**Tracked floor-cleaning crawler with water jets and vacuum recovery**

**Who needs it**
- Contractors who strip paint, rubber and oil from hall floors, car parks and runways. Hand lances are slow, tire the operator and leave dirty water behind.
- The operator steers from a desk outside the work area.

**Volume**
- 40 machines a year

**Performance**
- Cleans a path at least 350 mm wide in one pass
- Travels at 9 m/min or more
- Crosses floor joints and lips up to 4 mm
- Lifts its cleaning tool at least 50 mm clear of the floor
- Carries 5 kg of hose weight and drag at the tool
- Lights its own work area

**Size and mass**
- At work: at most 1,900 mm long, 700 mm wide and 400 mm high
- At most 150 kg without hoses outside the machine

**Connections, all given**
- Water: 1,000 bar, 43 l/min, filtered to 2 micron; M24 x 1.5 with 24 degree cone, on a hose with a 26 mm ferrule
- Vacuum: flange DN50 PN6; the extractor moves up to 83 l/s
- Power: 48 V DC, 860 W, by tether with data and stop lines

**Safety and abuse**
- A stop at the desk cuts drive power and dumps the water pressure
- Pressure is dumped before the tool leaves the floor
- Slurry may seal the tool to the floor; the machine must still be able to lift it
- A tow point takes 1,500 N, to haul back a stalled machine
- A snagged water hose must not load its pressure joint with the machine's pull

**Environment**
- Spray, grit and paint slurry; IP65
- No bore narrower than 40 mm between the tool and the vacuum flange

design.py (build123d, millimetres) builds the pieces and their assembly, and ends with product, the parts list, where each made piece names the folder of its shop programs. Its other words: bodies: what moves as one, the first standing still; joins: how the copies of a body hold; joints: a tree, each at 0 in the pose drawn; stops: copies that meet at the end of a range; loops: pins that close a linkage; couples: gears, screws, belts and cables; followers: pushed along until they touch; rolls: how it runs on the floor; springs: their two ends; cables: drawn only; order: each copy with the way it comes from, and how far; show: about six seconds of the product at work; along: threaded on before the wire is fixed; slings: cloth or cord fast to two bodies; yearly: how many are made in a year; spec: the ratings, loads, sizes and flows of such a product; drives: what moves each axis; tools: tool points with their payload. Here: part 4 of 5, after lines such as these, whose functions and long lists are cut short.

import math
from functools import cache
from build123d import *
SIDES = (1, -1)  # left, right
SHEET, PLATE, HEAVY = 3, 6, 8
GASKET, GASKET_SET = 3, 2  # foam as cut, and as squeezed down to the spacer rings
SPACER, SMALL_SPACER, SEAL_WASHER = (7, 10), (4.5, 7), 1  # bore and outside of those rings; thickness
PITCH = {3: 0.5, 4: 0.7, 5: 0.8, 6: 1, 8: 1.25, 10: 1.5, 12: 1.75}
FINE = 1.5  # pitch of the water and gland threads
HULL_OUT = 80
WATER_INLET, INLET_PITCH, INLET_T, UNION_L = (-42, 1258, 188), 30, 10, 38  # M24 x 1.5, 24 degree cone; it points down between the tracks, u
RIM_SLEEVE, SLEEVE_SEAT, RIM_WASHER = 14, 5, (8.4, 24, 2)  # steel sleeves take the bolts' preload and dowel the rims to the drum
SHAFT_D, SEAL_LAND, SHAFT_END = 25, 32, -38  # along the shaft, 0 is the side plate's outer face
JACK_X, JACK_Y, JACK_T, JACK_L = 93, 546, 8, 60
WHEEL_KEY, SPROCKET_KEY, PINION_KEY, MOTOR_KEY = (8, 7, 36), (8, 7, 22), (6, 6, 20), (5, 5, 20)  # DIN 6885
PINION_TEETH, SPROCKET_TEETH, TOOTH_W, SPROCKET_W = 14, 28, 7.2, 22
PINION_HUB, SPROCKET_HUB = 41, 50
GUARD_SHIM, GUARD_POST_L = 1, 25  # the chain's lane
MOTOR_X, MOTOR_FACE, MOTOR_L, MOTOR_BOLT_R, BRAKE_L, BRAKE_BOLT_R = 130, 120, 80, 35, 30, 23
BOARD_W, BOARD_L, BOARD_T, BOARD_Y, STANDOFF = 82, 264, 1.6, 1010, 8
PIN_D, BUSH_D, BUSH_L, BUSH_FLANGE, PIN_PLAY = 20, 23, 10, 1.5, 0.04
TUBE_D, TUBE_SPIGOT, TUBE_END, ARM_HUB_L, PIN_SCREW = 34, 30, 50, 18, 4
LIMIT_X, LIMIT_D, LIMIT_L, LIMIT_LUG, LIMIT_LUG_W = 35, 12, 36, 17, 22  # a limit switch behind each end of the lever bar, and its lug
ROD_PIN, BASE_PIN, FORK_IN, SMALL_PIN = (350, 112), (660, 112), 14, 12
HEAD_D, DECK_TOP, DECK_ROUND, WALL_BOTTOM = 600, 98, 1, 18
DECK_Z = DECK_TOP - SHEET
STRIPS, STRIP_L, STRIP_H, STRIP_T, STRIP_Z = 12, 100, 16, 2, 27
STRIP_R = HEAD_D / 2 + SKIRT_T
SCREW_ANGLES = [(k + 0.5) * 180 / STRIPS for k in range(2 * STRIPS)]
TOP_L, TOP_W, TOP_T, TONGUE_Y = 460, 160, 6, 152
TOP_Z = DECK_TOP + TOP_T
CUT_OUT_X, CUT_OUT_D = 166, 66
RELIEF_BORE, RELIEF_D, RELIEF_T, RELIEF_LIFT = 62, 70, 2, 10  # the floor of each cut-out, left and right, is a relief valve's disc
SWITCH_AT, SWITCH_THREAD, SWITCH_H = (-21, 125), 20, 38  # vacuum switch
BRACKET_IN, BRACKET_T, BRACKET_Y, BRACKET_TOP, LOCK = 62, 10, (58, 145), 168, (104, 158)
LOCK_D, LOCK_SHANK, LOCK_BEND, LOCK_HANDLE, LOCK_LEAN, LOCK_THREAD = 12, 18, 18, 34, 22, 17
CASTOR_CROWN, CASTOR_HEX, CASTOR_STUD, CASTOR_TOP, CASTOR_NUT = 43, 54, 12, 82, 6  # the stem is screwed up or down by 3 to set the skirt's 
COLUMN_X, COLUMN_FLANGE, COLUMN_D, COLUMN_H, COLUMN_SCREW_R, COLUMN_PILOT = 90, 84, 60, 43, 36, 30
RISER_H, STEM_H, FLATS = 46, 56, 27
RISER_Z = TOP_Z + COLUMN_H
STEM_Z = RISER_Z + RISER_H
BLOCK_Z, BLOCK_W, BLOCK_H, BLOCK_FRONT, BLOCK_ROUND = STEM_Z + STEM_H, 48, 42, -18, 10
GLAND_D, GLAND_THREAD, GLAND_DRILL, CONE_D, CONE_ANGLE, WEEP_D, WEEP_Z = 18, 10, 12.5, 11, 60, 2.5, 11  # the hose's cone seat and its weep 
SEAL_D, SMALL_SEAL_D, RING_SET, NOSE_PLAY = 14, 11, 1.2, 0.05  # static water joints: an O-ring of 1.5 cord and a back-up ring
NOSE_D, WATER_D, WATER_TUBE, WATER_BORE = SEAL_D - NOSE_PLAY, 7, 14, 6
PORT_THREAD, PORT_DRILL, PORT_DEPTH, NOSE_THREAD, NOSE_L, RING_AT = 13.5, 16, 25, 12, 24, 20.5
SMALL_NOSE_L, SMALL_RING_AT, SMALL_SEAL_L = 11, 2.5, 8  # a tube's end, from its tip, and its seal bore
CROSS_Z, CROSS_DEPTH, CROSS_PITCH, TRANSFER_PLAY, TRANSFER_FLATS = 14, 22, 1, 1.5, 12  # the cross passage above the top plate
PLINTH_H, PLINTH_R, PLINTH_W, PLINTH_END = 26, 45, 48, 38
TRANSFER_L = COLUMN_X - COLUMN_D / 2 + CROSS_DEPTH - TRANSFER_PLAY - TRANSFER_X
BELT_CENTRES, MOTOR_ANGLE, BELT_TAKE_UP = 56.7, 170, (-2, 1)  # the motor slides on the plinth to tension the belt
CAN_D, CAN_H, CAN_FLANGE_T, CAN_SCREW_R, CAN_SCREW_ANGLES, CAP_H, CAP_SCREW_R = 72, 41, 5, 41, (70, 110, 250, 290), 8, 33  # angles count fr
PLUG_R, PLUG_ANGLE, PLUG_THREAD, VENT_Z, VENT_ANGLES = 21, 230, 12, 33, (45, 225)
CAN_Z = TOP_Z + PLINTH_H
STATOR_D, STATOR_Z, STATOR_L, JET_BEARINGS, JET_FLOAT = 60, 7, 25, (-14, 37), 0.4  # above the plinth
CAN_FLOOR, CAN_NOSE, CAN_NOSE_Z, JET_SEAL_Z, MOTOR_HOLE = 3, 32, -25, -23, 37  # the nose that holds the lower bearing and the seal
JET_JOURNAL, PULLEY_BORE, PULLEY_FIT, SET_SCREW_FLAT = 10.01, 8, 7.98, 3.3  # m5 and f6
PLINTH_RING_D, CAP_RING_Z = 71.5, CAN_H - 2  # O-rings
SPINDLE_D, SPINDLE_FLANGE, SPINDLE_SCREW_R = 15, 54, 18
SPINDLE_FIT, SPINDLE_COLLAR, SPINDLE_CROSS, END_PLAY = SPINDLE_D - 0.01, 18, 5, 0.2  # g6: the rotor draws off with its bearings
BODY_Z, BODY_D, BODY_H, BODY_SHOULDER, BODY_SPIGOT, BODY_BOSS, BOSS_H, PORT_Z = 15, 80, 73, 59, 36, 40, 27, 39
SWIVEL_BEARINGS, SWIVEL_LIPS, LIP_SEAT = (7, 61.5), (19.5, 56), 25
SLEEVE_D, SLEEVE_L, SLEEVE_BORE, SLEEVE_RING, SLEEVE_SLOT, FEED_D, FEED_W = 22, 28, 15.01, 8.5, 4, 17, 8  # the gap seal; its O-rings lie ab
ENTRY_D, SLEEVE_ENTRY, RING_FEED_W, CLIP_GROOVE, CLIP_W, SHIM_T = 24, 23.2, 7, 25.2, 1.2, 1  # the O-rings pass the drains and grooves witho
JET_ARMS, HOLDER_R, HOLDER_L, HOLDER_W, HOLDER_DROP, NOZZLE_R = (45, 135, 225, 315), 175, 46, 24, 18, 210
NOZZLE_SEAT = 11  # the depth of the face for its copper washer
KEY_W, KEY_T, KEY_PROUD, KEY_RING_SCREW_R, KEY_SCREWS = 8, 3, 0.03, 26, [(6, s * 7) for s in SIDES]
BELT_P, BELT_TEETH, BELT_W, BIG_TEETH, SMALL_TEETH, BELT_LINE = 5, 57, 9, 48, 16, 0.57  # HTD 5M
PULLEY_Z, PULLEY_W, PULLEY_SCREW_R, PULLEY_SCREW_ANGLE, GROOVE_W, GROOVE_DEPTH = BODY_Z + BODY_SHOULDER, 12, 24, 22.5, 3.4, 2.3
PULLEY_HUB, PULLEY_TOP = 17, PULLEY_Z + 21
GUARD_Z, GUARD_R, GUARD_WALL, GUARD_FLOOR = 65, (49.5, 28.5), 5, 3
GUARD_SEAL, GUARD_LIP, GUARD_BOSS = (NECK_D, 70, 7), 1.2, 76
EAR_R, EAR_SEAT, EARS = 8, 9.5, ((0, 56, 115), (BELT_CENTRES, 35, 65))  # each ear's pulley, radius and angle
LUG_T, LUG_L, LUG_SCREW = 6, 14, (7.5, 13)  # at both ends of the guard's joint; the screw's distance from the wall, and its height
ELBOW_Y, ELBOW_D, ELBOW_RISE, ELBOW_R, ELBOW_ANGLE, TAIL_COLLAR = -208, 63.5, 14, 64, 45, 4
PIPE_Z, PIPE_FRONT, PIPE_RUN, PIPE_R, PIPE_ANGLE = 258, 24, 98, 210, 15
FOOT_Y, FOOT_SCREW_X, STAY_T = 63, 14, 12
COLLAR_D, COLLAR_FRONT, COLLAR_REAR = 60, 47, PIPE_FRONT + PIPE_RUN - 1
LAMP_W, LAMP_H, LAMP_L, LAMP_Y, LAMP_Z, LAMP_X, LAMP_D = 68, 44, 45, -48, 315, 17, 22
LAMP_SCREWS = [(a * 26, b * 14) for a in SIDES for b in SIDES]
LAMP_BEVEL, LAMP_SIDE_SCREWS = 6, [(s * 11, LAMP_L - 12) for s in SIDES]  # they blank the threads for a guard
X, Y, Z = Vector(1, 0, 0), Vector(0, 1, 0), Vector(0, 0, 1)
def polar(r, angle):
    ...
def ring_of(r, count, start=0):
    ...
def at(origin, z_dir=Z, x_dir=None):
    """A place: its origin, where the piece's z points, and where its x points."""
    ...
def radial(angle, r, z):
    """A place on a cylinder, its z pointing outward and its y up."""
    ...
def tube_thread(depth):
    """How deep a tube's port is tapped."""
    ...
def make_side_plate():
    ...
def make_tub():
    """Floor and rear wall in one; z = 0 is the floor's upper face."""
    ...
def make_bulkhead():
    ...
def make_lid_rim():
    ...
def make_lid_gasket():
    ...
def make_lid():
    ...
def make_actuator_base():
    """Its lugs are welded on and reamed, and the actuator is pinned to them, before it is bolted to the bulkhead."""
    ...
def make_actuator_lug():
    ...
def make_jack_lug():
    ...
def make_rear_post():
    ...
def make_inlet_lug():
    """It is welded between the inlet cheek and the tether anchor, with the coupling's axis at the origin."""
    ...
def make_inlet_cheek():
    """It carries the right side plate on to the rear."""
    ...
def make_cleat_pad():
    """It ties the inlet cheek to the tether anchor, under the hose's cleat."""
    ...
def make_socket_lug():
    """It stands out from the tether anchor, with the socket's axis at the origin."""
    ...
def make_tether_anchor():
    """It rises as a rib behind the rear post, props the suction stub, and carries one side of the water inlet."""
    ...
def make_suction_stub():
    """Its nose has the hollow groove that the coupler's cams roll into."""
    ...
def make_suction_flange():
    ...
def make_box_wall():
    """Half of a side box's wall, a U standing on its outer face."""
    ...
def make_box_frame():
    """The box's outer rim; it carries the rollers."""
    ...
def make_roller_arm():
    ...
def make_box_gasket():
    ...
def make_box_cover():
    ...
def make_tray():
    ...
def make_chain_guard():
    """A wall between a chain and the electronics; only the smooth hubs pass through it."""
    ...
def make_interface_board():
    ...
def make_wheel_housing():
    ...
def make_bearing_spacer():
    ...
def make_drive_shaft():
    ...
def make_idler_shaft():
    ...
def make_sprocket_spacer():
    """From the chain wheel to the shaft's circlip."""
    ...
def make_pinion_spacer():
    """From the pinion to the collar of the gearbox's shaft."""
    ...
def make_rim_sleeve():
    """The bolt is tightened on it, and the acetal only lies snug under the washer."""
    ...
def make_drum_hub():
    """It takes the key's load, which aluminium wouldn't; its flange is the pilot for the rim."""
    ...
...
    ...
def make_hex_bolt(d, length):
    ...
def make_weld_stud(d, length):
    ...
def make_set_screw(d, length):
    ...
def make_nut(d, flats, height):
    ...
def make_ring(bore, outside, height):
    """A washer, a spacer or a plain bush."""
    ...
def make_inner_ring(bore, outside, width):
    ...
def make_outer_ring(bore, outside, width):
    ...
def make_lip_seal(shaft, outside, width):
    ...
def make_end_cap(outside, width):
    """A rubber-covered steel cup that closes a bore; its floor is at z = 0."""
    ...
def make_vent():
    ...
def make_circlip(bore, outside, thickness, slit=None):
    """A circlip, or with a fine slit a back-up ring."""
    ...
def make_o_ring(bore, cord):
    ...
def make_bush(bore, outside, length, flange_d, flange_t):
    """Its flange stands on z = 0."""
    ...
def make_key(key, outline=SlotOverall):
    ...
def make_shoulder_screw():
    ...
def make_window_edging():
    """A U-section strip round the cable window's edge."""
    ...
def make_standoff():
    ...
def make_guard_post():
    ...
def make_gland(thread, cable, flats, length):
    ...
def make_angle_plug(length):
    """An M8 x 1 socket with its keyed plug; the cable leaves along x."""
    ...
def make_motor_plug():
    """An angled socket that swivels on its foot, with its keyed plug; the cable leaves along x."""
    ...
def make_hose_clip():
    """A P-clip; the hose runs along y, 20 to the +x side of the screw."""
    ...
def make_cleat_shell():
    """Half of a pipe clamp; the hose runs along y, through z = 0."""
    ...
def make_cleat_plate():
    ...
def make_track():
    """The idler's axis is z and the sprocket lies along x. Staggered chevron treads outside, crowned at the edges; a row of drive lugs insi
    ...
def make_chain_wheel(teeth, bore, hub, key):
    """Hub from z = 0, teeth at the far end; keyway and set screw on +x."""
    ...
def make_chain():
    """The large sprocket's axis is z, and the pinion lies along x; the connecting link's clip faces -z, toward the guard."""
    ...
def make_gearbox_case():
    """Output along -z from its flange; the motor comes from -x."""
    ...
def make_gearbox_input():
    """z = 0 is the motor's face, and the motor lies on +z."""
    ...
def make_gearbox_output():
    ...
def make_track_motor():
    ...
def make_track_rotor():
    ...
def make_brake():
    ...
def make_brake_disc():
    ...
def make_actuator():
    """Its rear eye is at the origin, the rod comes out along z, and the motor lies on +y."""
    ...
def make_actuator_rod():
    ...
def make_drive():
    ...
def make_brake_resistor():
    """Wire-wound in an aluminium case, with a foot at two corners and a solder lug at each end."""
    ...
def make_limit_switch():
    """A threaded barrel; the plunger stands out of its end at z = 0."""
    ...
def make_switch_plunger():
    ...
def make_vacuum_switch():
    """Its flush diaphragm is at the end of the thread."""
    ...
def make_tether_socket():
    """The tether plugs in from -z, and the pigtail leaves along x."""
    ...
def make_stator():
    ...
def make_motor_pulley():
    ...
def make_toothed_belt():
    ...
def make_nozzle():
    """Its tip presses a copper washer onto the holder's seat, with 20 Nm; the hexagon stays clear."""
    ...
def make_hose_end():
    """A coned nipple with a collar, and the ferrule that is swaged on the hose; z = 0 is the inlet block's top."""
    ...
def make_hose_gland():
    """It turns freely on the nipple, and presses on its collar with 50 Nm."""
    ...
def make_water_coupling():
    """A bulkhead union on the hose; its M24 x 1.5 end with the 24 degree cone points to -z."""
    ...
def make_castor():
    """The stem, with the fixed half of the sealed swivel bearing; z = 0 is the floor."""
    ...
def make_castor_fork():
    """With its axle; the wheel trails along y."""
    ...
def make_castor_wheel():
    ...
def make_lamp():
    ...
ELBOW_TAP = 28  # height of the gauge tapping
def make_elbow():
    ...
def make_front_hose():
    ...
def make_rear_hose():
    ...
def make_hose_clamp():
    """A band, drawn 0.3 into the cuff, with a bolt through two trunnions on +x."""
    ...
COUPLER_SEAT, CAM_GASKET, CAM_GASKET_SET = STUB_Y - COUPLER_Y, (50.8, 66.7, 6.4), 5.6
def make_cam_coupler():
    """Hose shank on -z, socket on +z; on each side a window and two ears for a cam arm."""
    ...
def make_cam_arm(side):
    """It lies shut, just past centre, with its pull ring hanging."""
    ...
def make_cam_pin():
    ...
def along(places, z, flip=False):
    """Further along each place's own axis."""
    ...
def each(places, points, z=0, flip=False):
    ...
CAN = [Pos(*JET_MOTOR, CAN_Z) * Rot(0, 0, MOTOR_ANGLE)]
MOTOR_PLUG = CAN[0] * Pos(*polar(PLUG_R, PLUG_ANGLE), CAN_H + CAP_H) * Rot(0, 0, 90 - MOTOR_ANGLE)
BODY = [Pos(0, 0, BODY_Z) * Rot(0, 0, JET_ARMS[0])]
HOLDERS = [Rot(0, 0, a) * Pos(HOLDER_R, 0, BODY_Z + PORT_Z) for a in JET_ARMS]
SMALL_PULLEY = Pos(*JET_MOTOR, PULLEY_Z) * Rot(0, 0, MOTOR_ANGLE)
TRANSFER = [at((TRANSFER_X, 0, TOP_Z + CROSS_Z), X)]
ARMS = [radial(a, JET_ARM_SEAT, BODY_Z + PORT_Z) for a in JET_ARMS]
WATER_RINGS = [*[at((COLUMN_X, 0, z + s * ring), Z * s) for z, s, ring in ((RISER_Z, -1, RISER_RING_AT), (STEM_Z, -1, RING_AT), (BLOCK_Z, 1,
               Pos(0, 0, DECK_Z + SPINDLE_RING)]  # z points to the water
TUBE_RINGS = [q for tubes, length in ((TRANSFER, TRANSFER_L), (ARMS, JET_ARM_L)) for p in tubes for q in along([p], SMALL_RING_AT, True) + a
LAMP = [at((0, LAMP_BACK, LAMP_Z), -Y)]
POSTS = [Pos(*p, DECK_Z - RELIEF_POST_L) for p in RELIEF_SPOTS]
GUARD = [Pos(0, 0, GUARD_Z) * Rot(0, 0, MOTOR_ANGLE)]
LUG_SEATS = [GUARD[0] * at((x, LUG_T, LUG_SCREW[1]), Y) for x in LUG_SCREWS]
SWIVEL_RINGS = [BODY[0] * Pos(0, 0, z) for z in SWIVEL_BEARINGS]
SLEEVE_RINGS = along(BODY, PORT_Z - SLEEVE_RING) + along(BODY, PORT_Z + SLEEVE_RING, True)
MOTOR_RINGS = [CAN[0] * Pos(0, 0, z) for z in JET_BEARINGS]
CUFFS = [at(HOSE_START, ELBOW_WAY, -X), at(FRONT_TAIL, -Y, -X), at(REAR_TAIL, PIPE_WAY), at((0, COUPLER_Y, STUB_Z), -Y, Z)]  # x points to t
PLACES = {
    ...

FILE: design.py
    "Skirt screw": [radial(a, STRIP_R + STRIP_T, STRIP_Z) for a in SCREW_ANGLES],
    "Skirt nut": [radial(a, HEAD_D / 2 - SHEET - 0.06, STRIP_Z) * Rot(180, 0, 0) for a in SCREW_ANGLES],
    "Relief valve": [Rot(0, 0, a) * Pos(CUT_OUT_X, 0, DECK_Z - RELIEF_T) for a in (0, 180)],
    "Relief post": POSTS,
    "Relief spring": POSTS,
    "Relief washer": along(POSTS, 0, True),
    "Relief screw": along(POSTS, -1, True),
    "Vacuum switch": [Pos(*SWITCH_AT, TOP_Z)],
    "Column base": [Pos(COLUMN_X, 0, TOP_Z)],
    "Column screw": [Pos(*p, TOP_Z + PLATE) for p in COLUMN_SCREWS],
    "Riser": [Pos(COLUMN_X, 0, RISER_Z)],
    "Stem": [Pos(COLUMN_X, 0, STEM_Z)],
    "Inlet block": [Pos(COLUMN_X, 0, BLOCK_Z)],
    "Hose end": [Pos(COLUMN_X, 0, BLOCK_Z + BLOCK_H)],
    "Hose gland": [Pos(COLUMN_X, 0, BLOCK_Z + BLOCK_H)],
    "Transfer tube": TRANSFER,
    "Water O-ring": WATER_RINGS,
    "Water back-up ring": along(WATER_RINGS, -2),
    "Tube O-ring": TUBE_RINGS,
    "Tube back-up ring": along(TUBE_RINGS, -2),
    "Plinth": [Pos(0, 0, TOP_Z)],
    "Spindle": [Pos(0, 0, DECK_Z)],
    "Spindle screw": [at((*p, DECK_Z - PLATE), -Z) for p in SPINDLE_SCREWS],
    "Spindle washer": [at((0, 0, DECK_Z + SPINDLE_END), -Z)],
    "Spindle end screw": [at((0, 0, DECK_Z + SPINDLE_END - 1.6), -Z)],
    "Rotor body": BODY,
    "Gap sleeve": along(BODY, PORT_Z),
    "Sleeve O-ring": SLEEVE_RINGS,
    "Sleeve back-up ring": along(SLEEVE_RINGS, -2),
    "Sleeve shim": along(BODY, SLEEVE_LOW - SHIM_T),
    "Sleeve circlip": along(BODY, SLEEVE_LOW - SHIM_T, True),
    "Swivel seal": along(BODY, SWIVEL_LIPS[0], True) + along(BODY, SWIVEL_LIPS[1]),
    "Grit seal": along(BODY, BODY_H, True),
    "Swivel cap": BODY,
    "Swivel bearing inner": SWIVEL_RINGS,
    "Swivel bearing outer": SWIVEL_RINGS,
    "Rotor pulley": along(BODY, BODY_SHOULDER),
    "Pulley screw": each(BODY, PULLEY_SCREWS, BODY_SHOULDER + PULLEY_W),
    "Jet arm": ARMS,
    "Key ring": along(BODY, BOSS_H),
    "Key ring screw": each(BODY, KEY_RING_SCREWS, BOSS_H - KEY_T, True),
    "Holder key": along(HOLDERS, -HOLDER_DROP),
    "Holder key screw": each(HOLDERS, KEY_SCREWS, -HOLDER_DROP - KEY_T, True),
    "Nozzle holder": HOLDERS,
    "Nozzle washer": along([p * NOZZLE_PORT for p in HOLDERS], -NOZZLE_SEAT),
    "Nozzle": [p * NOZZLE_PORT for p in HOLDERS],
    "Toothed belt": [Pos(0, 0, PULLEY_Z + (PULLEY_W - BELT_W) / 2) * Rot(0, 0, MOTOR_ANGLE)],
    "Motor pulley": [SMALL_PULLEY],
    "Pulley set screw": [SMALL_PULLEY * at((SET_SCREW_FLAT + 5, 0, SET_SCREW_Z - PULLEY_Z), X)],
    "Belt guard": GUARD,
    "Rear belt guard": GUARD,
    "Guard gasket": along(GUARD, GUARD_H - GASKET),
    "Guard seal": along(GUARD, GUARD_LIP),
    "Joint washer": LUG_SEATS + along(LUG_SEATS, -2 * LUG_T, True),
    "Joint screw": along(LUG_SEATS, 0.8),
    "Joint nut": along(LUG_SEATS, -2 * LUG_T - 0.8, True),
    "Guard washer": [at((*p, GUARD_Z + EAR_SEAT), -Z) for p in GUARD_SCREWS],
    "Guard screw": [at((*p, GUARD_Z + EAR_SEAT - 1), -Z) for p in GUARD_SCREWS],
    "Motor housing": CAN,
    "Motor housing screw": [Pos(*p, CAN_Z + CAN_FLANGE_T) for p in MOTOR_SCREWS],
    "Motor vent": [CAN[0] * radial(a, CAN_D / 2, VENT_Z) for a in VENT_ANGLES],
    "Plinth O-ring": along(CAN, -RING_SET / 2),
    "Motor cap": CAN,
    "Cap O-ring": along(CAN, CAP_RING_Z),
    "Cap screw": each(CAN, ring_of(CAP_SCREW_R, 4), CAN_H + CAP_H),
    "Motor plug": [MOTOR_PLUG],
    "Motor shaft": CAN,
    "Jet stator": along(CAN, STATOR_Z),
    "Jet magnets": along(CAN, STATOR_Z),
    "Motor bearing inner": MOTOR_RINGS,
    "Motor bearing outer": MOTOR_RINGS,
    "Motor seal": along(CAN, JET_SEAL_Z),
    "Elbow": [Pos(0, ELBOW_Y, DECK_TOP)],
    "Elbow plug": [Pos(0, ELBOW_Y, DECK_TOP) * radial(-15, ELBOW_D / 2 + 1.8, ELBOW_TAP)],
    "Hose tail": [at(ELBOW_END, ELBOW_WAY)],
    "Suction bend": [Pos(0, PIPE_FRONT, PIPE_Z)],
    "Bend tail": [at(FRONT_TAIL, -Y), at(REAR_TAIL, PIPE_WAY)],
    "Bend collar": [at((0, COLLAR_FRONT, PIPE_Z), Y)],
    "Bend stay": [at((-STAY_T / 2, 0, 0), X)],
    "Stay foot": [Pos(0, FOOT_Y, TOP_Z)],
    "Foot screw": [at((*p, DECK_Z), -Z) for p in FOOT_SCREWS],
    "Lamp arm": [at((-STAY_T / 2, 0, 0), X)],
    "Lamp plate": along(LAMP, -SHEET),
    "Lamp housing": LAMP,
    "Lamp": each(LAMP, [(s * LAMP_X, 0) for s in SIDES], LAMP_L),
    "Lamp screw": each(LAMP, LAMP_SCREWS, -SHEET, True),
    "Lamp side screw": [LAMP[0] * at((s * LAMP_W / 2, *p), X * s) for s in SIDES for p in LAMP_SIDE_SCREWS],
    "Lamp plug": [at((-LAMP_X, LAMP_BACK + SHEET, LAMP_Z), Y, -X)],
    "Front hose": [Location()],
    "Rear hose": [Location()],
    "Hose clamp": along(CUFFS, 1),
}


def placed(name, piece):
    return [place * piece for place in PLACES[name]]


if __name__ == "__main__":
    assembly = Compound(children=[
        *placed("Tub", make_tub()),  # Tub
        *placed("Side plate", make_side_plate()),  # Side plate
        *placed("Bulkhead", make_bulkhead()),  # Bulkhead
        *placed("Lid rim", make_lid_rim()),  # Lid rim
        *placed("Lid stud", make_weld_stud(5, 12)),  # Lid stud
        *placed("Lid spacer", make_ring(*SPACER, GASKET_SET)),  # Lid spacer
        *placed("Lid gasket", make_lid_gasket()),  # Lid gasket
        *placed("Lid", make_lid()),  # Lid
        *placed("Lid nut", make_nut(5, 8, 6.2)),  # Lid nut
        *placed("Hose clip", make_hose_clip()),  # Hose clip
        *placed("Actuator base", make_actuator_base()),  # Actuator base
        *placed("Base seal", make_ring(8.7, 14, SEAL_WASHER)),  # Base seal
        *placed("Base bolt", make_hex_bolt(8, 16)),  # Base bolt
        *placed("Actuator lug", make_actuator_lug()),  # Actuator lug
        *placed("Jack lug", make_jack_lug()),  # Jack lug
        *placed("Jack screw", make_hex_bolt(10, JACK_L)),  # Jack screw
        *placed("Jack nut", make_nut(10, 16, 5)),  # Jack nut
        *placed("Rear post", make_rear_post()),  # Rear post
        *placed("Tether anchor", make_tether_anchor()),  # Tether anchor
        *placed("Socket lug", make_socket_lug()),  # Socket lug
        *placed("Inlet lug", make_inlet_lug()),  # Inlet lug
        *placed("Inlet cheek", make_inlet_cheek()),  # Inlet cheek
        *placed("Cleat pad", make_cleat_pad()),  # Cleat pad
        *placed("Cleat shell", make_cleat_shell()),  # Cleat shell
        *placed("Cleat plate", make_cleat_plate()),  # Cleat plate
        *placed("Cleat screw", make_cap_screw(6, 55)),  # Cleat screw
        *placed("Tether socket", make_tether_socket()),  # Tether socket
        *placed("Water coupling", make_water_coupling()),  # Water coupling
        *placed("Panel nut", make_nut(24, 36, 12)),  # Panel nut
        *placed("Tether gland", make_gland(20, 13, 24, 14)),  # Tether gland
        *placed("Gland nut", make_nut(20, 30, 10)),  # Gland nut
        *placed("Bulkhead gland", make_gland(16, 6, 19, 8)),  # Bulkhead gland
        *placed("Small gland", make_gland(16, 4, 19, 8)),  # Small gland
        *placed("Window edging", make_window_edging()),  # Window edging
        *placed("Suction stub", make_suction_stub()),  # Suction stub
        *placed("Suction flange", make_suction_flange()),  # Suction flange
        *placed("Cam coupler", make_cam_coupler()),  # Cam coupler
        *placed("Cam gasket", make_ring(*CAM_GASKET)),  # Cam gasket
        *placed("Left cam arm", make_cam_arm(1)),  # Left cam arm
        *placed("Right cam arm", make_cam_arm(-1)),  # Right cam arm
        *placed("Cam pin", make_cam_pin()),  # Cam pin
        *placed("Box wall", make_box_wall()),  # Box wall
        *placed("Box frame", make_box_frame()),  # Box frame
        *placed("Roller arm", make_roller_arm()),  # Roller arm
        *placed("Roller arm screw", make_cap_screw(8, 16)),  # Roller arm screw
        *placed("Box gasket", make_box_gasket()),  # Box gasket
        *placed("Box cover", make_box_cover()),  # Box cover
        *placed("Screw spacer", make_ring(*SMALL_SPACER, GASKET_SET)),  # Screw spacer
        *placed("Screw seal", make_ring(4.5, 7, SEAL_WASHER)),  # Screw seal
        *placed("Cover screw", make_button_screw(4, 12)),  # Cover screw
        *placed("Bolt spacer", make_ring(*SPACER, GASKET_SET)),  # Bolt spacer
        *placed("Bolt seal", make_ring(6.7, 11, SEAL_WASHER)),  # Bolt seal
        *placed("Cover bolt", make_cap_screw(6, 12)),  # Cover bolt
        *placed("Track guide", make_track_guide()),  # Track guide
        *placed("Guide stud", make_weld_stud(6, 25)),  # Guide stud
        *placed("Guide washer", make_ring(6.4, 18, 1.6)),  # Guide washer
        *placed("Guide nut", make_nut(6, 10, 7)),  # Guide nut
        *placed("Tray", make_tray()),  # Tray
        *placed("Tray stud", make_weld_stud(5, 16)),  # Tray stud
        *placed("Tray washer", make_ring(5.3, 10, 1)),  # Tray washer
        *placed("Tray nut", make_nut(5, 8, 6.2)),  # Tray nut
        *placed("Motor drive", make_drive()),  # Motor drive
        *placed("Drive screw", make_cap_screw(4, 8)),  # Drive screw
        *placed("Brake resistor", make_brake_resistor()),  # Brake resistor
        *placed("Resistor screw", make_cap_screw(3, 6)),  # Resistor screw
        *placed("Standoff", make_standoff()),  # Standoff
        *placed("Interface board", make_interface_board()),  # Interface board
        *placed("Board screw", make_cap_screw(3, 6)),  # Board screw
        *placed("Gearbox", make_gearbox_case()),  # Gearbox
        *placed("Gearbox input", make_gearbox_input()),  # Gearbox input
        *placed("Gearbox output", make_gearbox_output()),  # Gearbox output
        *placed("Gearbox screw", make_cap_screw(6, 16)),  # Gearbox screw
        *placed("Track motor", make_track_motor()),  # Track motor
        *placed("Track motor rotor", make_track_rotor()),  # Track motor rotor
        *placed("Track motor screw", make_cap_screw(4, 16)),  # Track motor screw
        *placed("Brake", make_brake()),  # Brake
        *placed("Brake disc", make_brake_disc()),  # Brake disc
        *placed("Brake screw", make_cap_screw(3, 35)),  # Brake screw
        *placed("Pinion", make_chain_wheel(PINION_TEETH, 20, PINION_HUB, PINION_KEY)),  # Pinion
        *placed("Pinion spacer", make_pinion_spacer()),  # Pinion spacer
        *placed("Pinion key", make_key(PINION_KEY)),  # Pinion key
        *placed("Chain wheel", make_chain_wheel(SPROCKET_TEETH, SHAFT_D, SPROCKET_HUB, SPROCKET_KEY)),  # Chain wheel
        *placed("Sprocket spacer", make_sprocket_spacer()),  # Sprocket spacer
        *placed("Chain wheel key", make_key(SPROCKET_KEY, Rectangle)),  # Chain wheel key
        *placed("Hub set screw", make_set_screw(6, 8)),  # Hub set screw
        *placed("Chain", make_chain()),  # Chain
        *placed("Chain guard", make_chain_guard()),  # Chain guard
        *placed("Chain guard stud", make_weld_stud(5, 12)),  # Chain guard stud
        *placed("Chain guard spacer", make_ring(*SPACER, GUARD_SHIM)),  # Chain guard spacer
        *placed("Chain guard post", make_guard_post()),  # Chain guard post
        *placed("Chain guard screw", make_button_screw(5, 10)),  # Chain guard screw
        *placed("Wheel housing", make_wheel_housing()),  # Wheel housing
        *placed("Housing O-ring", make_o_ring(70, 2)),  # Housing O-ring
        *placed("Housing washer", make_ring(8.4, 16, 1.6)),  # Housing washer
        *placed("Housing screw", make_cap_screw(8, 25)),  # Housing screw
        *placed("Idler screw", make_hex_bolt(8, 25)),  # Idler screw
        *placed("Slide block", make_slide_block()),  # Slide block
        *placed("Wheel bearing inner", make_inner_ring(25, 52, 15)),  # Wheel bearing inner
        *placed("Wheel bearing outer", make_outer_ring(25, 52, 15)),  # Wheel bearing outer
        *placed("Bearing spacer", make_bearing_spacer()),  # Bearing spacer
        *placed("Housing circlip", make_circlip(46, 55, 2)),  # Housing circlip
        *placed("Shaft circlip", make_circlip(23.9, 30, 1.2)),  # Shaft circlip
        *placed("Wheel seal", make_lip_seal(SEAL_LAND, 47, 7)),  # Wheel seal
        *placed("Idler cap", make_end_cap(52, 7)),  # Idler cap
        *placed("Drive shaft", make_drive_shaft()),  # Drive shaft
        *placed("Idler shaft", make_idler_shaft()),  # Idler shaft
        *placed("Wheel key", make_key(WHEEL_KEY)),  # Wheel key
        *placed("Drum", make_drum()),  # Drum
        *placed("Drum hub", make_drum_hub()),  # Drum hub
        *placed("Drum screw", make_cap_screw(6, 20)),  # Drum screw
        *placed("Rim half", make_rim_half()),  # Rim half
        *placed("Rim sleeve", make_rim_sleeve()),  # Rim sleeve
        *placed("Rim washer", make_ring(*RIM_WASHER)),  # Rim washer
        *placed("Rim bolt", make_cap_screw(8, 80)),  # Rim bolt
        *placed("Face disc", make_face_disc()),  # Face disc
        *placed("Disc screw", make_cap_screw(6, 16)),  # Disc screw
        *placed("Wheel washer", make_ring(10.5, 30, 2.5)),  # Wheel washer
        *placed("Wheel bolt", make_hex_bolt(10, 25)),  # Wheel bolt
        *placed("Track", make_track()),  # Track
        *placed("Roller", make_roller()),  # Roller
        *placed("Roller bush", make_bush(12, 14, 8, 20, 1)),  # Roller bush
        *placed("Roller screw", make_shoulder_screw()),  # Roller screw
        *placed("Roller spacer", make_ring(10.2, 18, HEAVY)),  # Roller spacer
        *placed("Roller nut", make_nut(10, 16, 5)),  # Roller nut
        *placed("Actuator", make_actuator()),  # Actuator
        *placed("Actuator rod", make_actuator_rod()),  # Actuator rod
        *placed("Eye bush", make_ring(SMALL_PIN, SMALL_PIN + 2, 25)),  # Eye bush
        *placed("Actuator pin", make_actuator_pin()),  # Actuator pin
        *placed("Actuator circlip", make_circlip(11.5, 16, 1)),  # Actuator circlip
        *placed("Arm plate", make_arm_plate()),  # Arm plate
        *placed("Lever plate", make_lever_plate()),  # Lever plate
        *placed("Pivot tube", make_pivot_tube()),  # Pivot tube
        *placed("Arm hub", make_arm_hub()),  # Arm hub
        *placed("Spring bridge", make_spring_bridge()),  # Spring bridge
        *placed("Spring shoe", make_spring_shoe()),  # Spring shoe
        *placed("Switch lug", make_switch_lug()),  # Switch lug
        *placed("Limit switch", make_limit_switch()),  # Limit switch
        *placed("Switch plunger", make_switch_plunger()),  # Switch plunger
        *placed("Switch nut", make_nut(LIMIT_D, 17, 4)),  # Switch nut
        *placed("Heave spring", make_heave_spring()),  # Heave spring
        *placed("Lever bar", make_lever_bar()),  # Lever bar
        *placed("Arm spacer", make_arm_spacer()),  # Arm spacer
        *placed("Cable post", make_cable_post()),  # Cable post
        *placed("Spacer screw", make_cap_screw(6, 20)),  # Spacer screw
        *placed("Lever washer", make_ring(6.4, 18, 1.6)),  # Lever washer
        *placed("Lever screw", make_cap_screw(6, 20)),  # Lever screw
        *placed("Pivot bush", make_bush(PIN_D, BUSH_D, BUSH_L, 30, BUSH_FLANGE)),  # Pivot bush
        *placed("Pivot pin", make_pivot_pin()),  # Pivot pin
        *placed("Pin screw", make_set_screw(PIN_SCREW, 16)),  # Pin screw
        *placed("Head pin", make_head_pin()),  # Head pin
        *placed("Pin circlip", make_circlip(19, 25, 1.2)),  # Pin circlip
        *placed("Deck", make_deck()),  # Deck
        *placed("Shroud wall", make_shroud_wall()),  # Shroud wall
        *placed("Top plate", make_top_plate()),  # Top plate
        *placed("Head bracket", make_head_bracket()),  # Head bracket
        *placed("Float lock", make_float_lock()),  # Float lock
        *placed("Castor bracket", make_castor_bracket()),  # Castor bracket
        *placed("Castor web", make_castor_web()),  # Castor web
        *placed("Castor", make_castor()),  # Castor
        *placed("Castor fork", make_castor_fork()),  # Castor fork
        *placed("Castor wheel", make_castor_wheel()),  # Castor wheel
        *placed("Castor nut", make_nut(CASTOR_STUD, 18, CASTOR_NUT)),  # Castor nut
        *placed("Skirt", make_skirt()),  # Skirt
        *placed("Skirt strip", make_skirt_strip()),  # Skirt strip
        *placed("Skirt screw", make_button_screw(6, 16)),  # Skirt screw
        *placed("Skirt nut", make_nut(6, 10, 7)),  # Skirt nut
        *placed("Relief valve", make_relief_valve()),  # Relief valve
        *placed("Relief post", make_relief_post()),  # Relief post
        *placed("Relief spring", make_relief_spring()),  # Relief spring
        *placed("Relief washer", make_ring(4.3, 12, 1)),  # Relief washer
        *placed("Relief screw", make_button_screw(4, 10)),  # Relief screw
        *placed("Vacuum switch", make_vacuum_switch()),  # Vacuum switch
        *placed("Column base", make_column_base()),  # Column base
        *placed("Column screw", make_button_screw(6, 12)),  # Column screw
        *placed("Riser", make_riser()),  # Riser
        *placed("Stem", make_stem()),  # Stem
        *placed("Inlet block", make_inlet_block()),  # Inlet block
        *placed("Hose end", make_hose_end()),  # Hose end
        *placed("Hose gland", make_hose_gland()),  # Hose gland
        *placed("Transfer tube", make_transfer_tube()),  # Transfer tube
        *placed("Water O-ring", make_o_ring(11.5, 1.5)),  # Water O-ring
        *placed("Water back-up ring", make_circlip(11.6, SEAL_D, 1, 0.2)),  # Water back-up ring
        *placed("Tube O-ring", make_o_ring(8.5, 1.5)),  # Tube O-ring
        *placed("Tube back-up ring", make_circlip(8.6, SMALL_SEAL_D, 1, 0.2)),  # Tube back-up ring
        *placed("Plinth", make_plinth()),  # Plinth
        *placed("Spindle", make_spindle()),  # Spindle
        *placed("Spindle screw", make_countersunk_screw(6, 25)),  # Spindle screw
        *placed("Spindle washer", make_ring(6.4, 18, 1.6)),  # Spindle washer
        *placed("Spindle end screw", make_button_screw(6, 12)),  # Spindle end screw
        *placed("Rotor body", make_rotor_body()),  # Rotor body
        *placed("Gap sleeve", make_gap_sleeve()),  # Gap sleeve
        *placed("Sleeve O-ring", make_o_ring(19, 1.5)),  # Sleeve O-ring
        *placed("Sleeve back-up ring", make_circlip(19.6, SLEEVE_D, 1, 0.2)),  # Sleeve back-up ring
        *placed("Sleeve shim", make_ring(17, ENTRY_D - 0.1, SHIM_T)),  # Sleeve shim
        *placed("Sleeve circlip", make_circlip(21.4, CLIP_GROOVE, 1.1, 1)),  # Sleeve circlip
        *placed("Swivel seal", make_lip_seal(SPINDLE_D, LIP_SEAT, 5)),  # Swivel seal

        *placed("Grit seal", make_lip_seal(SPINDLE_COLLAR, 28, 4)),  # Grit seal
        *placed("Swivel cap", make_end_cap(28, 7)),  # Swivel cap
        *placed("Swivel bearing inner", make_inner_ring(15, 28, 7)),  # Swivel bearing inner
        *placed("Swivel bearing outer", make_outer_ring(15, 28, 7)),  # Swivel bearing outer
        *placed("Rotor pulley", make_rotor_pulley()),  # Rotor pulley
        *placed("Pulley screw", make_button_screw(4, 20)),  # Pulley screw
        *placed("Jet arm", make_jet_arm()),  # Jet arm
        *placed("Key ring", make_key_ring()),  # Key ring
        *placed("Key ring screw", make_cap_screw(4, 10)),  # Key ring screw
        *placed("Holder key", make_holder_key()),  # Holder key
        *placed("Holder key screw", make_button_screw(4, 10)),  # Holder key screw
        *placed("Nozzle holder", make_nozzle_holder()),  # Nozzle holder
        *placed("Nozzle washer", make_ring(5.2, 8.9, 1)),  # Nozzle washer
        *placed("Nozzle", make_nozzle()),  # Nozzle
        *placed("Toothed belt", make_toothed_belt()),  # Toothed belt
        *placed("Motor pulley", make_motor_pulley()),  # Motor pulley
        *placed("Pulley set screw", make_set_screw(4, 5)),  # Pulley set screw
        *placed("Belt guard", make_belt_guard()),  # Belt guard
        *placed("Rear belt guard", make_rear_belt_guard()),  # Rear belt guard
        *placed("Guard gasket", make_guard_gasket()),  # Guard gasket
        *placed("Guard seal", make_lip_seal(*GUARD_SEAL)),  # Guard seal
        *placed("Joint washer", make_ring(4.3, 9, 0.8)),  # Joint washer
        *placed("Joint screw", make_cap_screw(4, 20)),  # Joint screw
        *placed("Joint nut", make_nut(4, 7, 5)),  # Joint nut
        *placed("Guard washer", make_ring(5.3, 10, 1)),  # Guard washer
        *placed("Guard screw", make_cap_screw(5, 30)),  # Guard screw
        *placed("Motor housing", make_motor_housing()),  # Motor housing
        *placed("Motor housing screw", make_cap_screw(4, 12)),  # Motor housing screw
        *placed("Motor vent", make_vent()),  # Motor vent
        *placed("Plinth O-ring", make_o_ring(70, 1.5)),  # Plinth O-ring
        *placed("Cap O-ring", make_o_ring(57, 1.5)),  # Cap O-ring
        *placed("Motor cap", make_motor_cap()),  # Motor cap
        *placed("Cap screw", make_cap_screw(3, 14)),  # Cap screw
        *placed("Motor plug", make_motor_plug()),  # Motor plug
        *placed("Motor shaft", make_motor_shaft()),  # Motor shaft
        *placed("Jet stator", make_stator()),  # Jet stator
        *placed("Jet magnets", make_ring(14, 34, STATOR_L)),  # Jet magnets
        *placed("Motor bearing inner", make_inner_ring(10, 26, 8)),  # Motor bearing inner
        *placed("Motor bearing outer", make_outer_ring(10, 26, 8)),  # Motor bearing outer
        *placed("Motor seal", make_lip_seal(10, 22, 7)),  # Motor seal
        *placed("Elbow", make_elbow()),  # Elbow
        *placed("Elbow plug", make_button_screw(4, 5)),  # Elbow plug
        *placed("Hose tail", make_hose_tail()),  # Hose tail
        *placed("Suction bend", make_suction_bend()),  # Suction bend
        *placed("Bend tail", make_bend_tail()),  # Bend tail
        *placed("Bend collar", make_bend_collar()),  # Bend collar
        *placed("Bend stay", make_bend_stay()),  # Bend stay
        *placed("Stay foot", make_stay_foot()),  # Stay foot
        *placed("Foot screw", make_button_screw(6, 16)),  # Foot screw
        *placed("Lamp arm", make_lamp_arm()),  # Lamp arm
        *placed("Lamp plate", make_lamp_plate()),  # Lamp plate
        *placed("Lamp housing", make_lamp_housing()),  # Lamp housing
        *placed("Lamp", make_lamp()),  # Lamp
        *placed("Lamp screw", make_button_screw(4, 12)),  # Lamp screw
        *placed("Lamp side screw", make_button_screw(4, 5)),  # Lamp side screw
        *placed("Lamp plug", make_angle_plug(6)),  # Lamp plug
        *placed("Front hose", make_front_hose()),  # Front hose
        *placed("Rear hose", make_rear_hose()),  # Rear hose
        *placed("Hose clamp", make_hose_clamp()),  # Hose clamp
    ])


# ---------------------------------------------------------------- product
STEEL, MARINE, ALU = "stainless steel 304", "stainless steel 316", "aluminium 6061-T6"
TEMPERED = "stainless steel 420"


def made(material, finish="stainless steel", **more):
    return {"material": material, "finish": finish, **more}


def bought(name, finish="stainless steel", **more):
    return {"bought": name, "finish": finish, **more}


def thread(male, d, z0, z1, pitch=None, xy=(0, 0)):
    return {"male": male, "d": d, "pitch": pitch or PITCH[d], "from": [*xy, z0], "to": [*xy, z1]}


def side_thread(d, r0, r1, z, pitch=None, angle=0):
    return {"male": False, "d": d, "pitch": pitch or PITCH[d], "from": [*polar(r1, angle), z], "to": [*polar(r0, angle), z]}


def tube_port_thread(r, z, angle=0, depth=PORT_DEPTH, pitch=FINE):
    return side_thread(WATER_TUBE, r - tube_thread(depth), r, z, pitch, angle)


def tube_threads(length, ends, far_pitch=FINE):
    return [thread(True, WATER_TUBE, SMALL_NOSE_L, ends[0], FINE), thread(True, WATER_TUBE, length - SMALL_NOSE_L, length - ends[1], far_pitch)]


def n(name, *numbers):
    """Copies of a piece by their numbers, or all of them."""
    return [f"{name}-{k}" for k in numbers or range(1, len(PLACES[name]) + 1)]


def share(name, k, of):
    """The copies that go with the k-th of several like units."""
    count = len(PLACES[name]) // of
    return n(name, *range(k * count + 1, (k + 1) * count + 1))


def every(*names):
    return [copy for name in names for copy in n(name)]


def pairs(first, second, how):
    """Joins two lists one to one; the shorter one's copies each take an equal share of the longer."""
    count = max(len(first), len(second))
    return [[first[k * len(first) // count], second[k * len(second) // count], how] for k in range(count)]


def put(copies, way=None, travel=40):
    return [{"put": list(copies), **({"from": list(way), "travel": travel} if way is not None else {})}]


def fit(copies, travel=40, sense=1):
    """Each copy comes along its own axis; those that come the same way share a step."""
    ways = {}
    for copy in copies:
        name, number = copy.rsplit("-", 1)
        way = Plane(PLACES[name][int(number) - 1]).z_dir * sense
        ways.setdefault(tuple(round(v, 5) + 0.0 for v in way), []).append(copy)
    return [step for way, some in ways.items() for step in put(some, way, travel)]


def steer(copy, *moves):
    """Several straight moves, from its place outward."""
    return [{"put": [copy], "path": [list(move) for move in moves]}]


def laid(copies):
    """Laid round its wheels or along its edge by hand."""
    return [{"put": [copy], "in_place": "wound"} for copy in copies]


def unit(name, steps, way, travel):
    """Built aside, then brought in."""
    return [{"group": name, "steps": steps}, *put(["@" + name], way, travel)]


def hinge(name, on, point, axis=X, **more):
    return {"name": name, "type": "hinge", "on": on, "moves": name, "at": list(point), "axis": list(axis), **more}


GEARBOX_THREADS = [{"male": False, "d": 4, "pitch": PITCH[4], "from": [-MOTOR_FACE, y, MOTOR_X - HULL_OUT + z], "to": [11 - MOTOR_FACE, y, MOTOR_X - HULL_OUT + z]} for y, z in ring_of(MOTOR_BOLT_R, 4, 45)]
MOTOR_THREADS = [thread(False, 3, MOTOR_L, MOTOR_L - 8, xy=p) for p in ring_of(BRAKE_BOLT_R, 3)]
ELBOW_THREAD = side_thread(4, ELBOW_D / 2 - 2.2, ELBOW_D / 2 + 1.8, ELBOW_TAP, angle=-15)
NOZZLE_THREAD = {"male": False, "d": 10, "pitch": 1, "from": list(NOZZLE_PORT.position), "to": list((NOZZLE_PORT * Pos(0, 0, -9)).position)}

# Screws are A2, and go in with a medium locking compound that also seals those which pierce the hull.
# The edges where water passages cross are rounded and polished.
# All ball bearings are the stainless kind with two rubber seals (2RS), greased for life. The water comes from the pump filtered to 2 micron absolute, a third of the swivel's running gap.
PIECES = {
    "Tub": made(STEEL),
    "Side plate": made(STEEL),
    "Bulkhead": made(STEEL),
    "Lid rim": made(STEEL),
    "Lid stud": bought("weld stud ISO 13918 M5 x 12, A2", material=STEEL, grams=2, threads=[thread(True, 5, 1, 12)]),
    "Lid spacer": bought("spacer ring 7 x 10 x 2, A2", grams=0.6),
    "Lid gasket": made("foam", "black rubber"),  # closed-cell EPDM sponge
    "Lid": made(STEEL),
    "Lid nut": bought("ISO7040 M5"),
    "Hose clip": bought("P-clip 18 mm, A4", grams=12),
    "Actuator base": made(STEEL),
    "Base seal": bought("bonded sealing washer M8, A2", grams=0.6),
    "Base bolt": bought("ISO4017 M8x16"),
    "Actuator lug": made(STEEL),
    "Jack lug": made(STEEL),
    "Jack screw": bought("ISO4017 M10x60"),
    "Jack nut": bought("ISO4035 M10"),
    "Rear post": made(STEEL),
    "Tether anchor": made(STEEL),
    "Socket lug": made(STEEL),
    "Inlet lug": made(STEEL),
    "Inlet cheek": made(STEEL),
    "Cleat pad": made(STEEL),
    "Cleat shell": bought("shell of a pipe clamp DIN 3015-1, size 4, for 26 mm", finish="black plastic", material="PP", grams=16),
    "Cleat plate": bought("cover plate DIN 3015-1, size 4, A4", grams=38),
    "Cleat screw": bought("ISO4762 M6x55"),
    "Tether socket": bought("tether connector 48 V 25 A, 2 + 8 poles, keyed, IP68", grams=140, threads=[thread(True, 24, 0, -28, FINE)]),
    "Water coupling": bought("bulkhead hose coupling M24 x 1.5, 1000 bar", grams=200, threads=[thread(True, 24, 0, -UNION_L, FINE)]),
    "Panel nut": bought("ISO4035 M24x1.5"),
    "Tether gland": bought("cable gland M20 x 1.5, IP68", grams=40, threads=[thread(True, 20, 0, -14, FINE)]),
    "Gland nut": bought("ISO4035 M20x1.5"),
    "Bulkhead gland": bought("cable gland M16 x 1.5, IP68", grams=25, threads=[thread(True, 16, 0, -8, FINE)]),
    "Small gland": bought("cable gland M16 x 1.5 with reducing insert, IP68", grams=25, threads=[thread(True, 16, 0, -8, FINE)]),
    "Window edging": bought("edging strip for 8 mm plate, 310 long", finish="black rubber", material="rubber EPDM", grams=10),
    "Suction stub": made(STEEL),
    "Suction flange": made(STEEL),
    "Cam coupler": bought("cam-lock coupler 2 inch with 51 mm hose shank, 316", grams=480),
    "Cam gasket": bought("gasket for a 2 inch cam-lock coupler", finish="black rubber", material="rubber NBR", grams=11),
    "Left cam arm": bought("cam-lock coupler 2 inch with 51 mm hose shank, 316", grams=50),
    "Right cam arm": bought("cam-lock coupler 2 inch with 51 mm hose shank, 316", grams=50),
    "Cam pin": bought("cam-lock coupler 2 inch with 51 mm hose shank, 316", grams=4),
    "Box wall": made(STEEL),
    "Box frame": made(STEEL),
    "Roller arm": made(STEEL),
    "Roller arm screw": bought("ISO4762 M8x16"),
    "Box gasket": made("foam", "black rubber"),  # closed-cell EPDM sponge
    "Box cover": made(STEEL),
    "Screw spacer": bought("spacer ring 4.5 x 7 x 2, A2", grams=0.4),
    "Screw seal": bought("bonded sealing washer M4, A2", grams=0.2),
    "Cover screw": bought("ISO7380 M4x12"),
    "Bolt spacer": bought("spacer ring 7 x 10 x 2, A2", grams=0.6),
    "Bolt seal": bought("bonded sealing washer M6, A2", grams=0.4),
    "Cover bolt": bought("ISO4762 M6x12"),
    "Track guide": made("HDPE", "black plastic"),
    "Guide stud": bought("weld stud ISO 13918 M6 x 25, A2", material=STEEL, grams=6, threads=[thread(True, 6, 1, 25)]),
    "Guide washer": bought("washer DIN 9021 6.4, A4", grams=3),
    "Guide nut": bought("ISO7040 M6"),
    "Tray": made(ALU, "aluminium"),
    "Tray stud": bought("weld stud ISO 13918 M5 x 16, A2", material=STEEL, grams=2, threads=[thread(True, 5, 1, 16)]),
    "Tray washer": bought("ISO7089 M5"),
    "Tray nut": bought("ISO7040 M5"),
    "Motor drive": bought("brushless motor drive 48 V, 8 A, 16 A peak, CANopen", finish="blue paint", grams=170),
    "Drive screw": bought("ISO4762 M4x8"),
    "Brake resistor": bought("aluminium-housed resistor 15 ohm, 50 W", finish="aluminium", grams=32),
    "Resistor screw": bought("ISO4762 M3x6"),
    "Standoff": bought("hexagon standoff M3 x 8, male and female", grams=2, threads=[thread(True, 3, 0, -5), thread(False, 3, STANDOFF, 2)]),
    "Interface board": made("FR4", "green plastic"),
    "Board screw": bought("ISO4762 M3x6"),
    "Gearbox": bought("right-angle planetary gearbox 100:1, 100 Nm", finish="aluminium", grams=2400, threads=GEARBOX_THREADS),
    "Gearbox input": bought("right-angle planetary gearbox 100:1, 100 Nm", grams=150),
    "Gearbox output": bought("right-angle planetary gearbox 100:1, 100 Nm", grams=400),
    "Gearbox screw": bought("ISO4762 M6x16"),
    "Track motor": bought("brushless motor 48 V 200 W, 0.64 Nm at 3000 rpm, Hall sensors", finish="black paint", grams=800, threads=MOTOR_THREADS),
    "Track motor rotor": bought("brushless motor 48 V 200 W, 0.64 Nm at 3000 rpm, Hall sensors", grams=300),
    "Track motor screw": bought("ISO4762 M4x16"),
    "Brake": bought("spring-applied brake 24 V 7 W, 1.3 Nm", finish="zinc steel", grams=380),
    "Brake disc": bought("spring-applied brake 24 V 7 W, 1.3 Nm", grams=40),
    "Brake screw": bought("ISO4762 M3x35"),
    "Pinion": bought("sprocket 08B-1, 14 teeth, bore 20", grams=220, threads=[side_thread(6, 12.8, 20.5, 8)]),
    "Pinion spacer": made(STEEL),
    "Pinion key": bought("key DIN 6885 A 6 x 6 x 20", grams=5),
    "Chain wheel": bought("sprocket 08B-1, 28 teeth, bore 25", grams=700, threads=[side_thread(6, 15.8, 25, 8)]),
    "Sprocket spacer": made(STEEL),
    "Chain wheel key": bought("key DIN 6885 B 8 x 7 x 22", grams=10),
    "Hub set screw": bought("ISO4026 M6x8"),
    "Chain": bought("roller chain 08B-1, 56 links", finish="blackened steel", grams=490),
    "Chain guard": made(STEEL),
    "Chain guard stud": bought("weld stud ISO 13918 M5 x 12, A2", material=STEEL, grams=2, threads=[thread(True, 5, 1, 12)]),
    "Chain guard spacer": bought("shim ring DIN 988 7 x 10 x 1, A2", grams=0.3),
    "Chain guard post": bought("hexagon standoff M5 x 25, threaded through, A2", grams=13, threads=[thread(False, 5, 0, GUARD_POST_L)]),
    "Chain guard screw": bought("ISO7380 M5x10"),
    "Wheel housing": made(ALU, "anodised aluminium"),
    "Housing O-ring": bought("ORING 70x2", finish="black rubber", material="rubber NBR"),
    "Housing washer": bought("ISO7089 M8"),
    "Housing screw": bought("ISO4762 M8x25"),
    "Idler screw": bought("ISO4017 M8x25"),
    "Slide block": made(STEEL),
    "Wheel bearing inner": bought("BEARING 6205"),
    "Wheel bearing outer": bought("BEARING 6205"),
    "Bearing spacer": made(ALU, "aluminium"),
    "Housing circlip": bought("circlip DIN 472 52 x 2", grams=8),
    "Shaft circlip": bought("circlip DIN 471 25 x 1.2", grams=2),
    "Wheel seal": bought("shaft seal 32 x 47 x 7 with dust lip", finish="black rubber", material="rubber NBR", grams=12),  # packed with grease between its lips
    "Idler cap": bought("end cap VK 52 x 7", finish="black rubber", material="rubber NBR", grams=16),
    "Drive shaft": made(MARINE),
    "Idler shaft": made(MARINE),
    "Wheel key": bought("key DIN 6885 A 8 x 7 x 36", grams=15),
    "Drum": made(ALU, "#4a4846 anodised aluminium"),
    "Drum hub": made(MARINE),
    "Drum screw": bought("ISO4762 M6x20"),
    "Rim half": made("acetal (POM)", "black plastic"),
    "Rim sleeve": made(STEEL),
    "Rim washer": bought("washer DIN 9021 8.4, A4", grams=6),
    "Rim bolt": bought("ISO4762 M8x80"),
    "Face disc": made(STEEL),
    "Disc screw": bought("ISO4762 M6x16"),
    "Wheel washer": bought("washer DIN 9021 10.5, A4", grams=12),
    "Wheel bolt": bought("ISO4017 M10x25"),
    "Track": bought("corded rubber track belt 150 x 58.6 x 34", finish="black rubber", material="rubber NR", grams=5600),  # moulded to order by a maker of tracks
    "Roller": made(STEEL),
    "Roller bush": bought("flanged polymer bush 12 x 14 x 9", finish="dark grey plastic", material="acetal (POM)", grams=1),
    "Roller screw": bought("shoulder screw ISO 7379 12 x 20, M10, A2", grams=44, threads=[thread(True, 10, 0, -16)]),
    "Roller spacer": bought("spacer ring 10.2 x 18 x 8, A2", grams=11),
    "Roller nut": bought("ISO4035 M10"),
    "Actuator": bought("linear actuator 48 V brushless, 4 kN, 60 mm stroke, 12 mm/s, self-locking, end switches, IP69K", grams=2700),
    "Actuator rod": bought("linear actuator 48 V brushless, 4 kN, 60 mm stroke, 12 mm/s, self-locking, end switches, IP69K", finish="chrome", grams=550),
    "Eye bush": bought("polymer bush 12 x 14 x 25", finish="dark grey plastic", material="acetal (POM)", grams=2),
    "Actuator pin": made(MARINE),
    "Actuator circlip": bought("circlip DIN 471 12 x 1", grams=1, flexible=True),
    "Arm plate": made(STEEL),
    "Lever plate": made(STEEL),
    "Pivot tube": made(STEEL),
    "Arm hub": made(STEEL),
    "Spring bridge": made(STEEL),
    "Spring shoe": made(STEEL),
    "Switch lug": made(STEEL),
    "Limit switch": bought("plunger limit switch M12 x 1, positive-opening contact, 24 V 2 A, IP68", grams=28, threads=[thread(True, LIMIT_D, 0, LIMIT_L, 1)]),
    "Switch plunger": bought("plunger limit switch M12 x 1, positive-opening contact, 24 V 2 A, IP68", grams=2),
    "Switch nut": bought("lock nut M12 x 1, 17 across flats, A2", grams=4, threads=[thread(False, LIMIT_D, 0, 4, 1)]),
    "Heave spring": made(STEEL),
    "Lever bar": made(STEEL),
    "Arm spacer": made(STEEL),
    "Cable post": made(STEEL),
    "Spacer screw": bought("ISO4762 M6x20"),
    "Lever washer": bought("washer DIN 9021 6.4, A4", grams=3),
    "Lever screw": bought("ISO4762 M6x20"),
    "Pivot bush": bought("flanged polymer bush 20 x 23 x 11.5", finish="dark grey plastic", material="acetal (POM)", grams=3),
    "Pivot pin": made(MARINE),
    "Pin screw": bought("ISO4026 M4x16"),
    "Head pin": made(MARINE),
    "Pin circlip": bought("circlip DIN 471 20 x 1.2", grams=2),
    "Deck": made(STEEL),
    "Shroud wall": made(STEEL),
    "Top plate": made(STEEL),
    "Head bracket": made(STEEL, threads=[thread(False, LOCK_D, 0, BRACKET_T, xy=LOCK)]),
    "Float lock": made(STEEL, threads=[thread(True, LOCK_D, 0, LOCK_THREAD)]),
    "Castor bracket": made(STEEL),
    "Castor web": made(STEEL),
    "Castor": bought("stainless swivel castor, 40 x 18 polyurethane wheel, 700 N, sealed bearings, M12 stem", grams=55, threads=[thread(True, CASTOR_STUD, CASTOR_HEX + 5, CASTOR_TOP)]),
    "Castor fork": bought("stainless swivel castor, 40 x 18 polyurethane wheel, 700 N, sealed bearings, M12 stem", grams=75),
    "Castor wheel": bought("stainless swivel castor, 40 x 18 polyurethane wheel, 700 N, sealed bearings, M12 stem", finish="dark grey plastic", grams=35),
    "Castor nut": bought("ISO4035 M12"),
    "Skirt": made("rubber NBR", "#b85c0a rubber"),
    "Skirt strip": made(STEEL),
    "Skirt screw": bought("ISO7380 M6x16"),
    "Skirt nut": bought("ISO7040 M6"),
    "Relief valve": made(STEEL),
    "Relief post": made(STEEL),
    "Relief spring": made(STEEL),
    "Relief washer": bought("washer DIN 9021 4.3, A4", grams=1),
    "Relief screw": bought("ISO7380 M4x10"),
    "Vacuum switch": bought("vacuum switch 0.5 kPa with flush diaphragm, 24 V 1 A, M20 x 1.5, IP67", grams=120, threads=[thread(True, SWITCH_THREAD, 0, -TOP_T - SHEET, FINE)]),
    "Column base": made(TEMPERED, threads=[thread(False, 24, COLUMN_H, COLUMN_H - PORT_THREAD, FINE), tube_port_thread(COLUMN_D / 2, CROSS_Z, 180, CROSS_DEPTH, CROSS_PITCH)]),
    "Column screw": bought("ISO7380 M6x12"),
    "Riser": made(TEMPERED, threads=[thread(True, 24, -3, -NOSE_THREAD, FINE), thread(False, 18, RISER_H, RISER_H - PORT_THREAD, FINE)]),
    "Stem": made(TEMPERED, threads=[thread(True, 18, -3, -NOSE_THREAD, FINE), thread(True, 18, STEM_H + 3, STEM_H + NOSE_THREAD, FINE)]),
    "Inlet block": made(TEMPERED, threads=[thread(False, 18, 0, PORT_THREAD, FINE), thread(False, GLAND_D, BLOCK_H, BLOCK_H - GLAND_THREAD, FINE)]),
    "Hose end": bought("swaged hose end with 60 degree cone and gland nut M18 x 1.5, 1000 bar", finish="blackened steel", grams=35),
    "Hose gland": bought("swaged hose end with 60 degree cone and gland nut M18 x 1.5, 1000 bar", finish="blackened steel", grams=25, threads=[thread(True, GLAND_D, 1, -8, FINE)]),
    "Transfer tube": made(TEMPERED, threads=tube_threads(TRANSFER_L, TRANSFER_THREADS, CROSS_PITCH)),
    "Water O-ring": bought("ORING 11.5x1.5", finish="black rubber", material="rubber NBR"),
    "Water back-up ring": bought("split back-up ring 11.6 x 14 x 1", finish="white plastic", material="PTFE", grams=0.1, flexible=True),
    "Tube O-ring": bought("ORING 8.5x1.5", finish="black rubber", material="rubber NBR"),
    "Tube back-up ring": bought("split back-up ring 8.6 x 11 x 1", finish="white plastic", material="PTFE", grams=0.1, flexible=True),
    "Plinth": made(TEMPERED, threads=[tube_port_thread(PLINTH_END, CROSS_Z)]),
    "Spindle": made(TEMPERED),
    "Spindle screw": bought("ISO10642 M6x25"),
    "Spindle washer": bought("washer DIN 9021 6.4, A4", grams=3),
    "Spindle end screw": bought("ISO7380 M6x12"),
    "Rotor body": made(TEMPERED, threads=[tube_port_thread(BODY_D / 2, PORT_Z, a) for a in range(0, 360, 90)]),
    "Gap sleeve": made(TEMPERED),
    "Sleeve O-ring": bought("ORING 19x1.5", finish="black rubber", material="rubber NBR"),
    "Sleeve back-up ring": bought("split back-up ring 19.6 x 22 x 1", finish="white plastic", material="PTFE", grams=0.2, flexible=True),
    "Sleeve shim": bought("shim ring DIN 988 17 x 24 x 1, A2", grams=1.8),
    "Sleeve circlip": bought("spiral retaining ring without lugs for a 24 bore, 1.1 thick, A2", grams=1),
    "Swivel seal": bought("shaft seal 15 x 25 x 5", finish="black rubber", material="rubber NBR", grams=3),
    "Grit seal": bought("shaft seal 18 x 28 x 4", finish="black rubber", material="rubber NBR", grams=3),
    "Swivel cap": bought("end cap VK 28 x 7", finish="black rubber", material="rubber NBR", grams=6),
    "Swivel bearing inner": bought("BEARING 6902"),
    "Swivel bearing outer": bought("BEARING 6902"),
    "Rotor pulley": made(ALU, "anodised aluminium"),
    "Pulley screw": bought("ISO7380 M4x20"),
    "Jet arm": made(MARINE, threads=tube_threads(JET_ARM_L, JET_ARM_THREADS)),  # cold-drawn pressure tube with a yield of 515 MPa
    "Key ring": made(STEEL),
    "Key ring screw": bought("ISO4762 M4x10"),
    "Holder key": made(STEEL),
    "Holder key screw": bought("ISO7380 M4x10"),
    "Nozzle holder": made(TEMPERED, threads=[side_thread(WATER_TUBE, 0, tube_thread(PORT_DEPTH), 0, FINE), NOZZLE_THREAD]),
    "Nozzle washer": bought("sealing washer DIN 7603 A 5 x 9 x 1", finish="copper", material="copper", grams=0.4),
    "Nozzle": bought("carbide jet nozzle 0.75 mm, M10 x 1, 1000 bar", grams=12, threads=[thread(True, 10, 0, -7, 1)]),
    "Toothed belt": bought("toothed belt HTD 285-5M-9", finish="black rubber", material="rubber CR", grams=11),
    "Motor pulley": bought("pulley HTD 16-5M-09, bore 8", finish="aluminium", grams=20, threads=[side_thread(4, PULLEY_BORE / 2, PULLEY_HUB / 2, SET_SCREW_Z - PULLEY_Z)]),
    "Pulley set screw": bought("ISO4026 M4x5"),
    "Belt guard": made("ASA", "black plastic"),
    "Rear belt guard": made("ASA", "black plastic"),
    "Guard gasket": made("foam", "black rubber"),  # self-adhesive closed-cell EPDM sponge
    "Guard seal": bought("shaft seal 60 x 70 x 7", finish="black rubber", material="rubber NBR", grams=14),
    "Joint washer": bought("ISO7089 M4"),
    "Joint screw": bought("ISO4762 M4x20"),
    "Joint nut": bought("ISO10511 M4"),
    "Guard washer": bought("ISO7089 M5"),
    "Guard screw": bought("ISO4762 M5x30"),
    "Motor housing": made(STEEL),
    "Motor housing screw": bought("ISO4762 M4x12"),
    "Motor vent": bought("breather plug M5 with membrane, A4, IP68", grams=3, threads=[thread(True, 5, 0, -5)]),
    "Plinth O-ring": bought("ORING 70x1.5", finish="black rubber", material="rubber NBR"),
    "Cap O-ring": bought("ORING 57x1.5", finish="black rubber", material="rubber NBR"),
    "Motor cap": made(ALU, "#55575a anodised aluminium"),
    "Cap screw": bought("ISO4762 M3x14"),
    "Motor plug": bought("angled motor connector M15, 4 poles 14 A 630 V and 5 poles 3.6 A, keyed, IP67", finish="black plastic", grams=45, threads=[thread(True, PLUG_THREAD, 0, -CAP_H, 1)]),
    "Motor shaft": made(MARINE),
    "Jet stator": bought("frameless brushless motor 60 x 25, 48 V 210 W, 0.68 Nm at 3000 rpm, Hall sensors", finish="copper", grams=330),
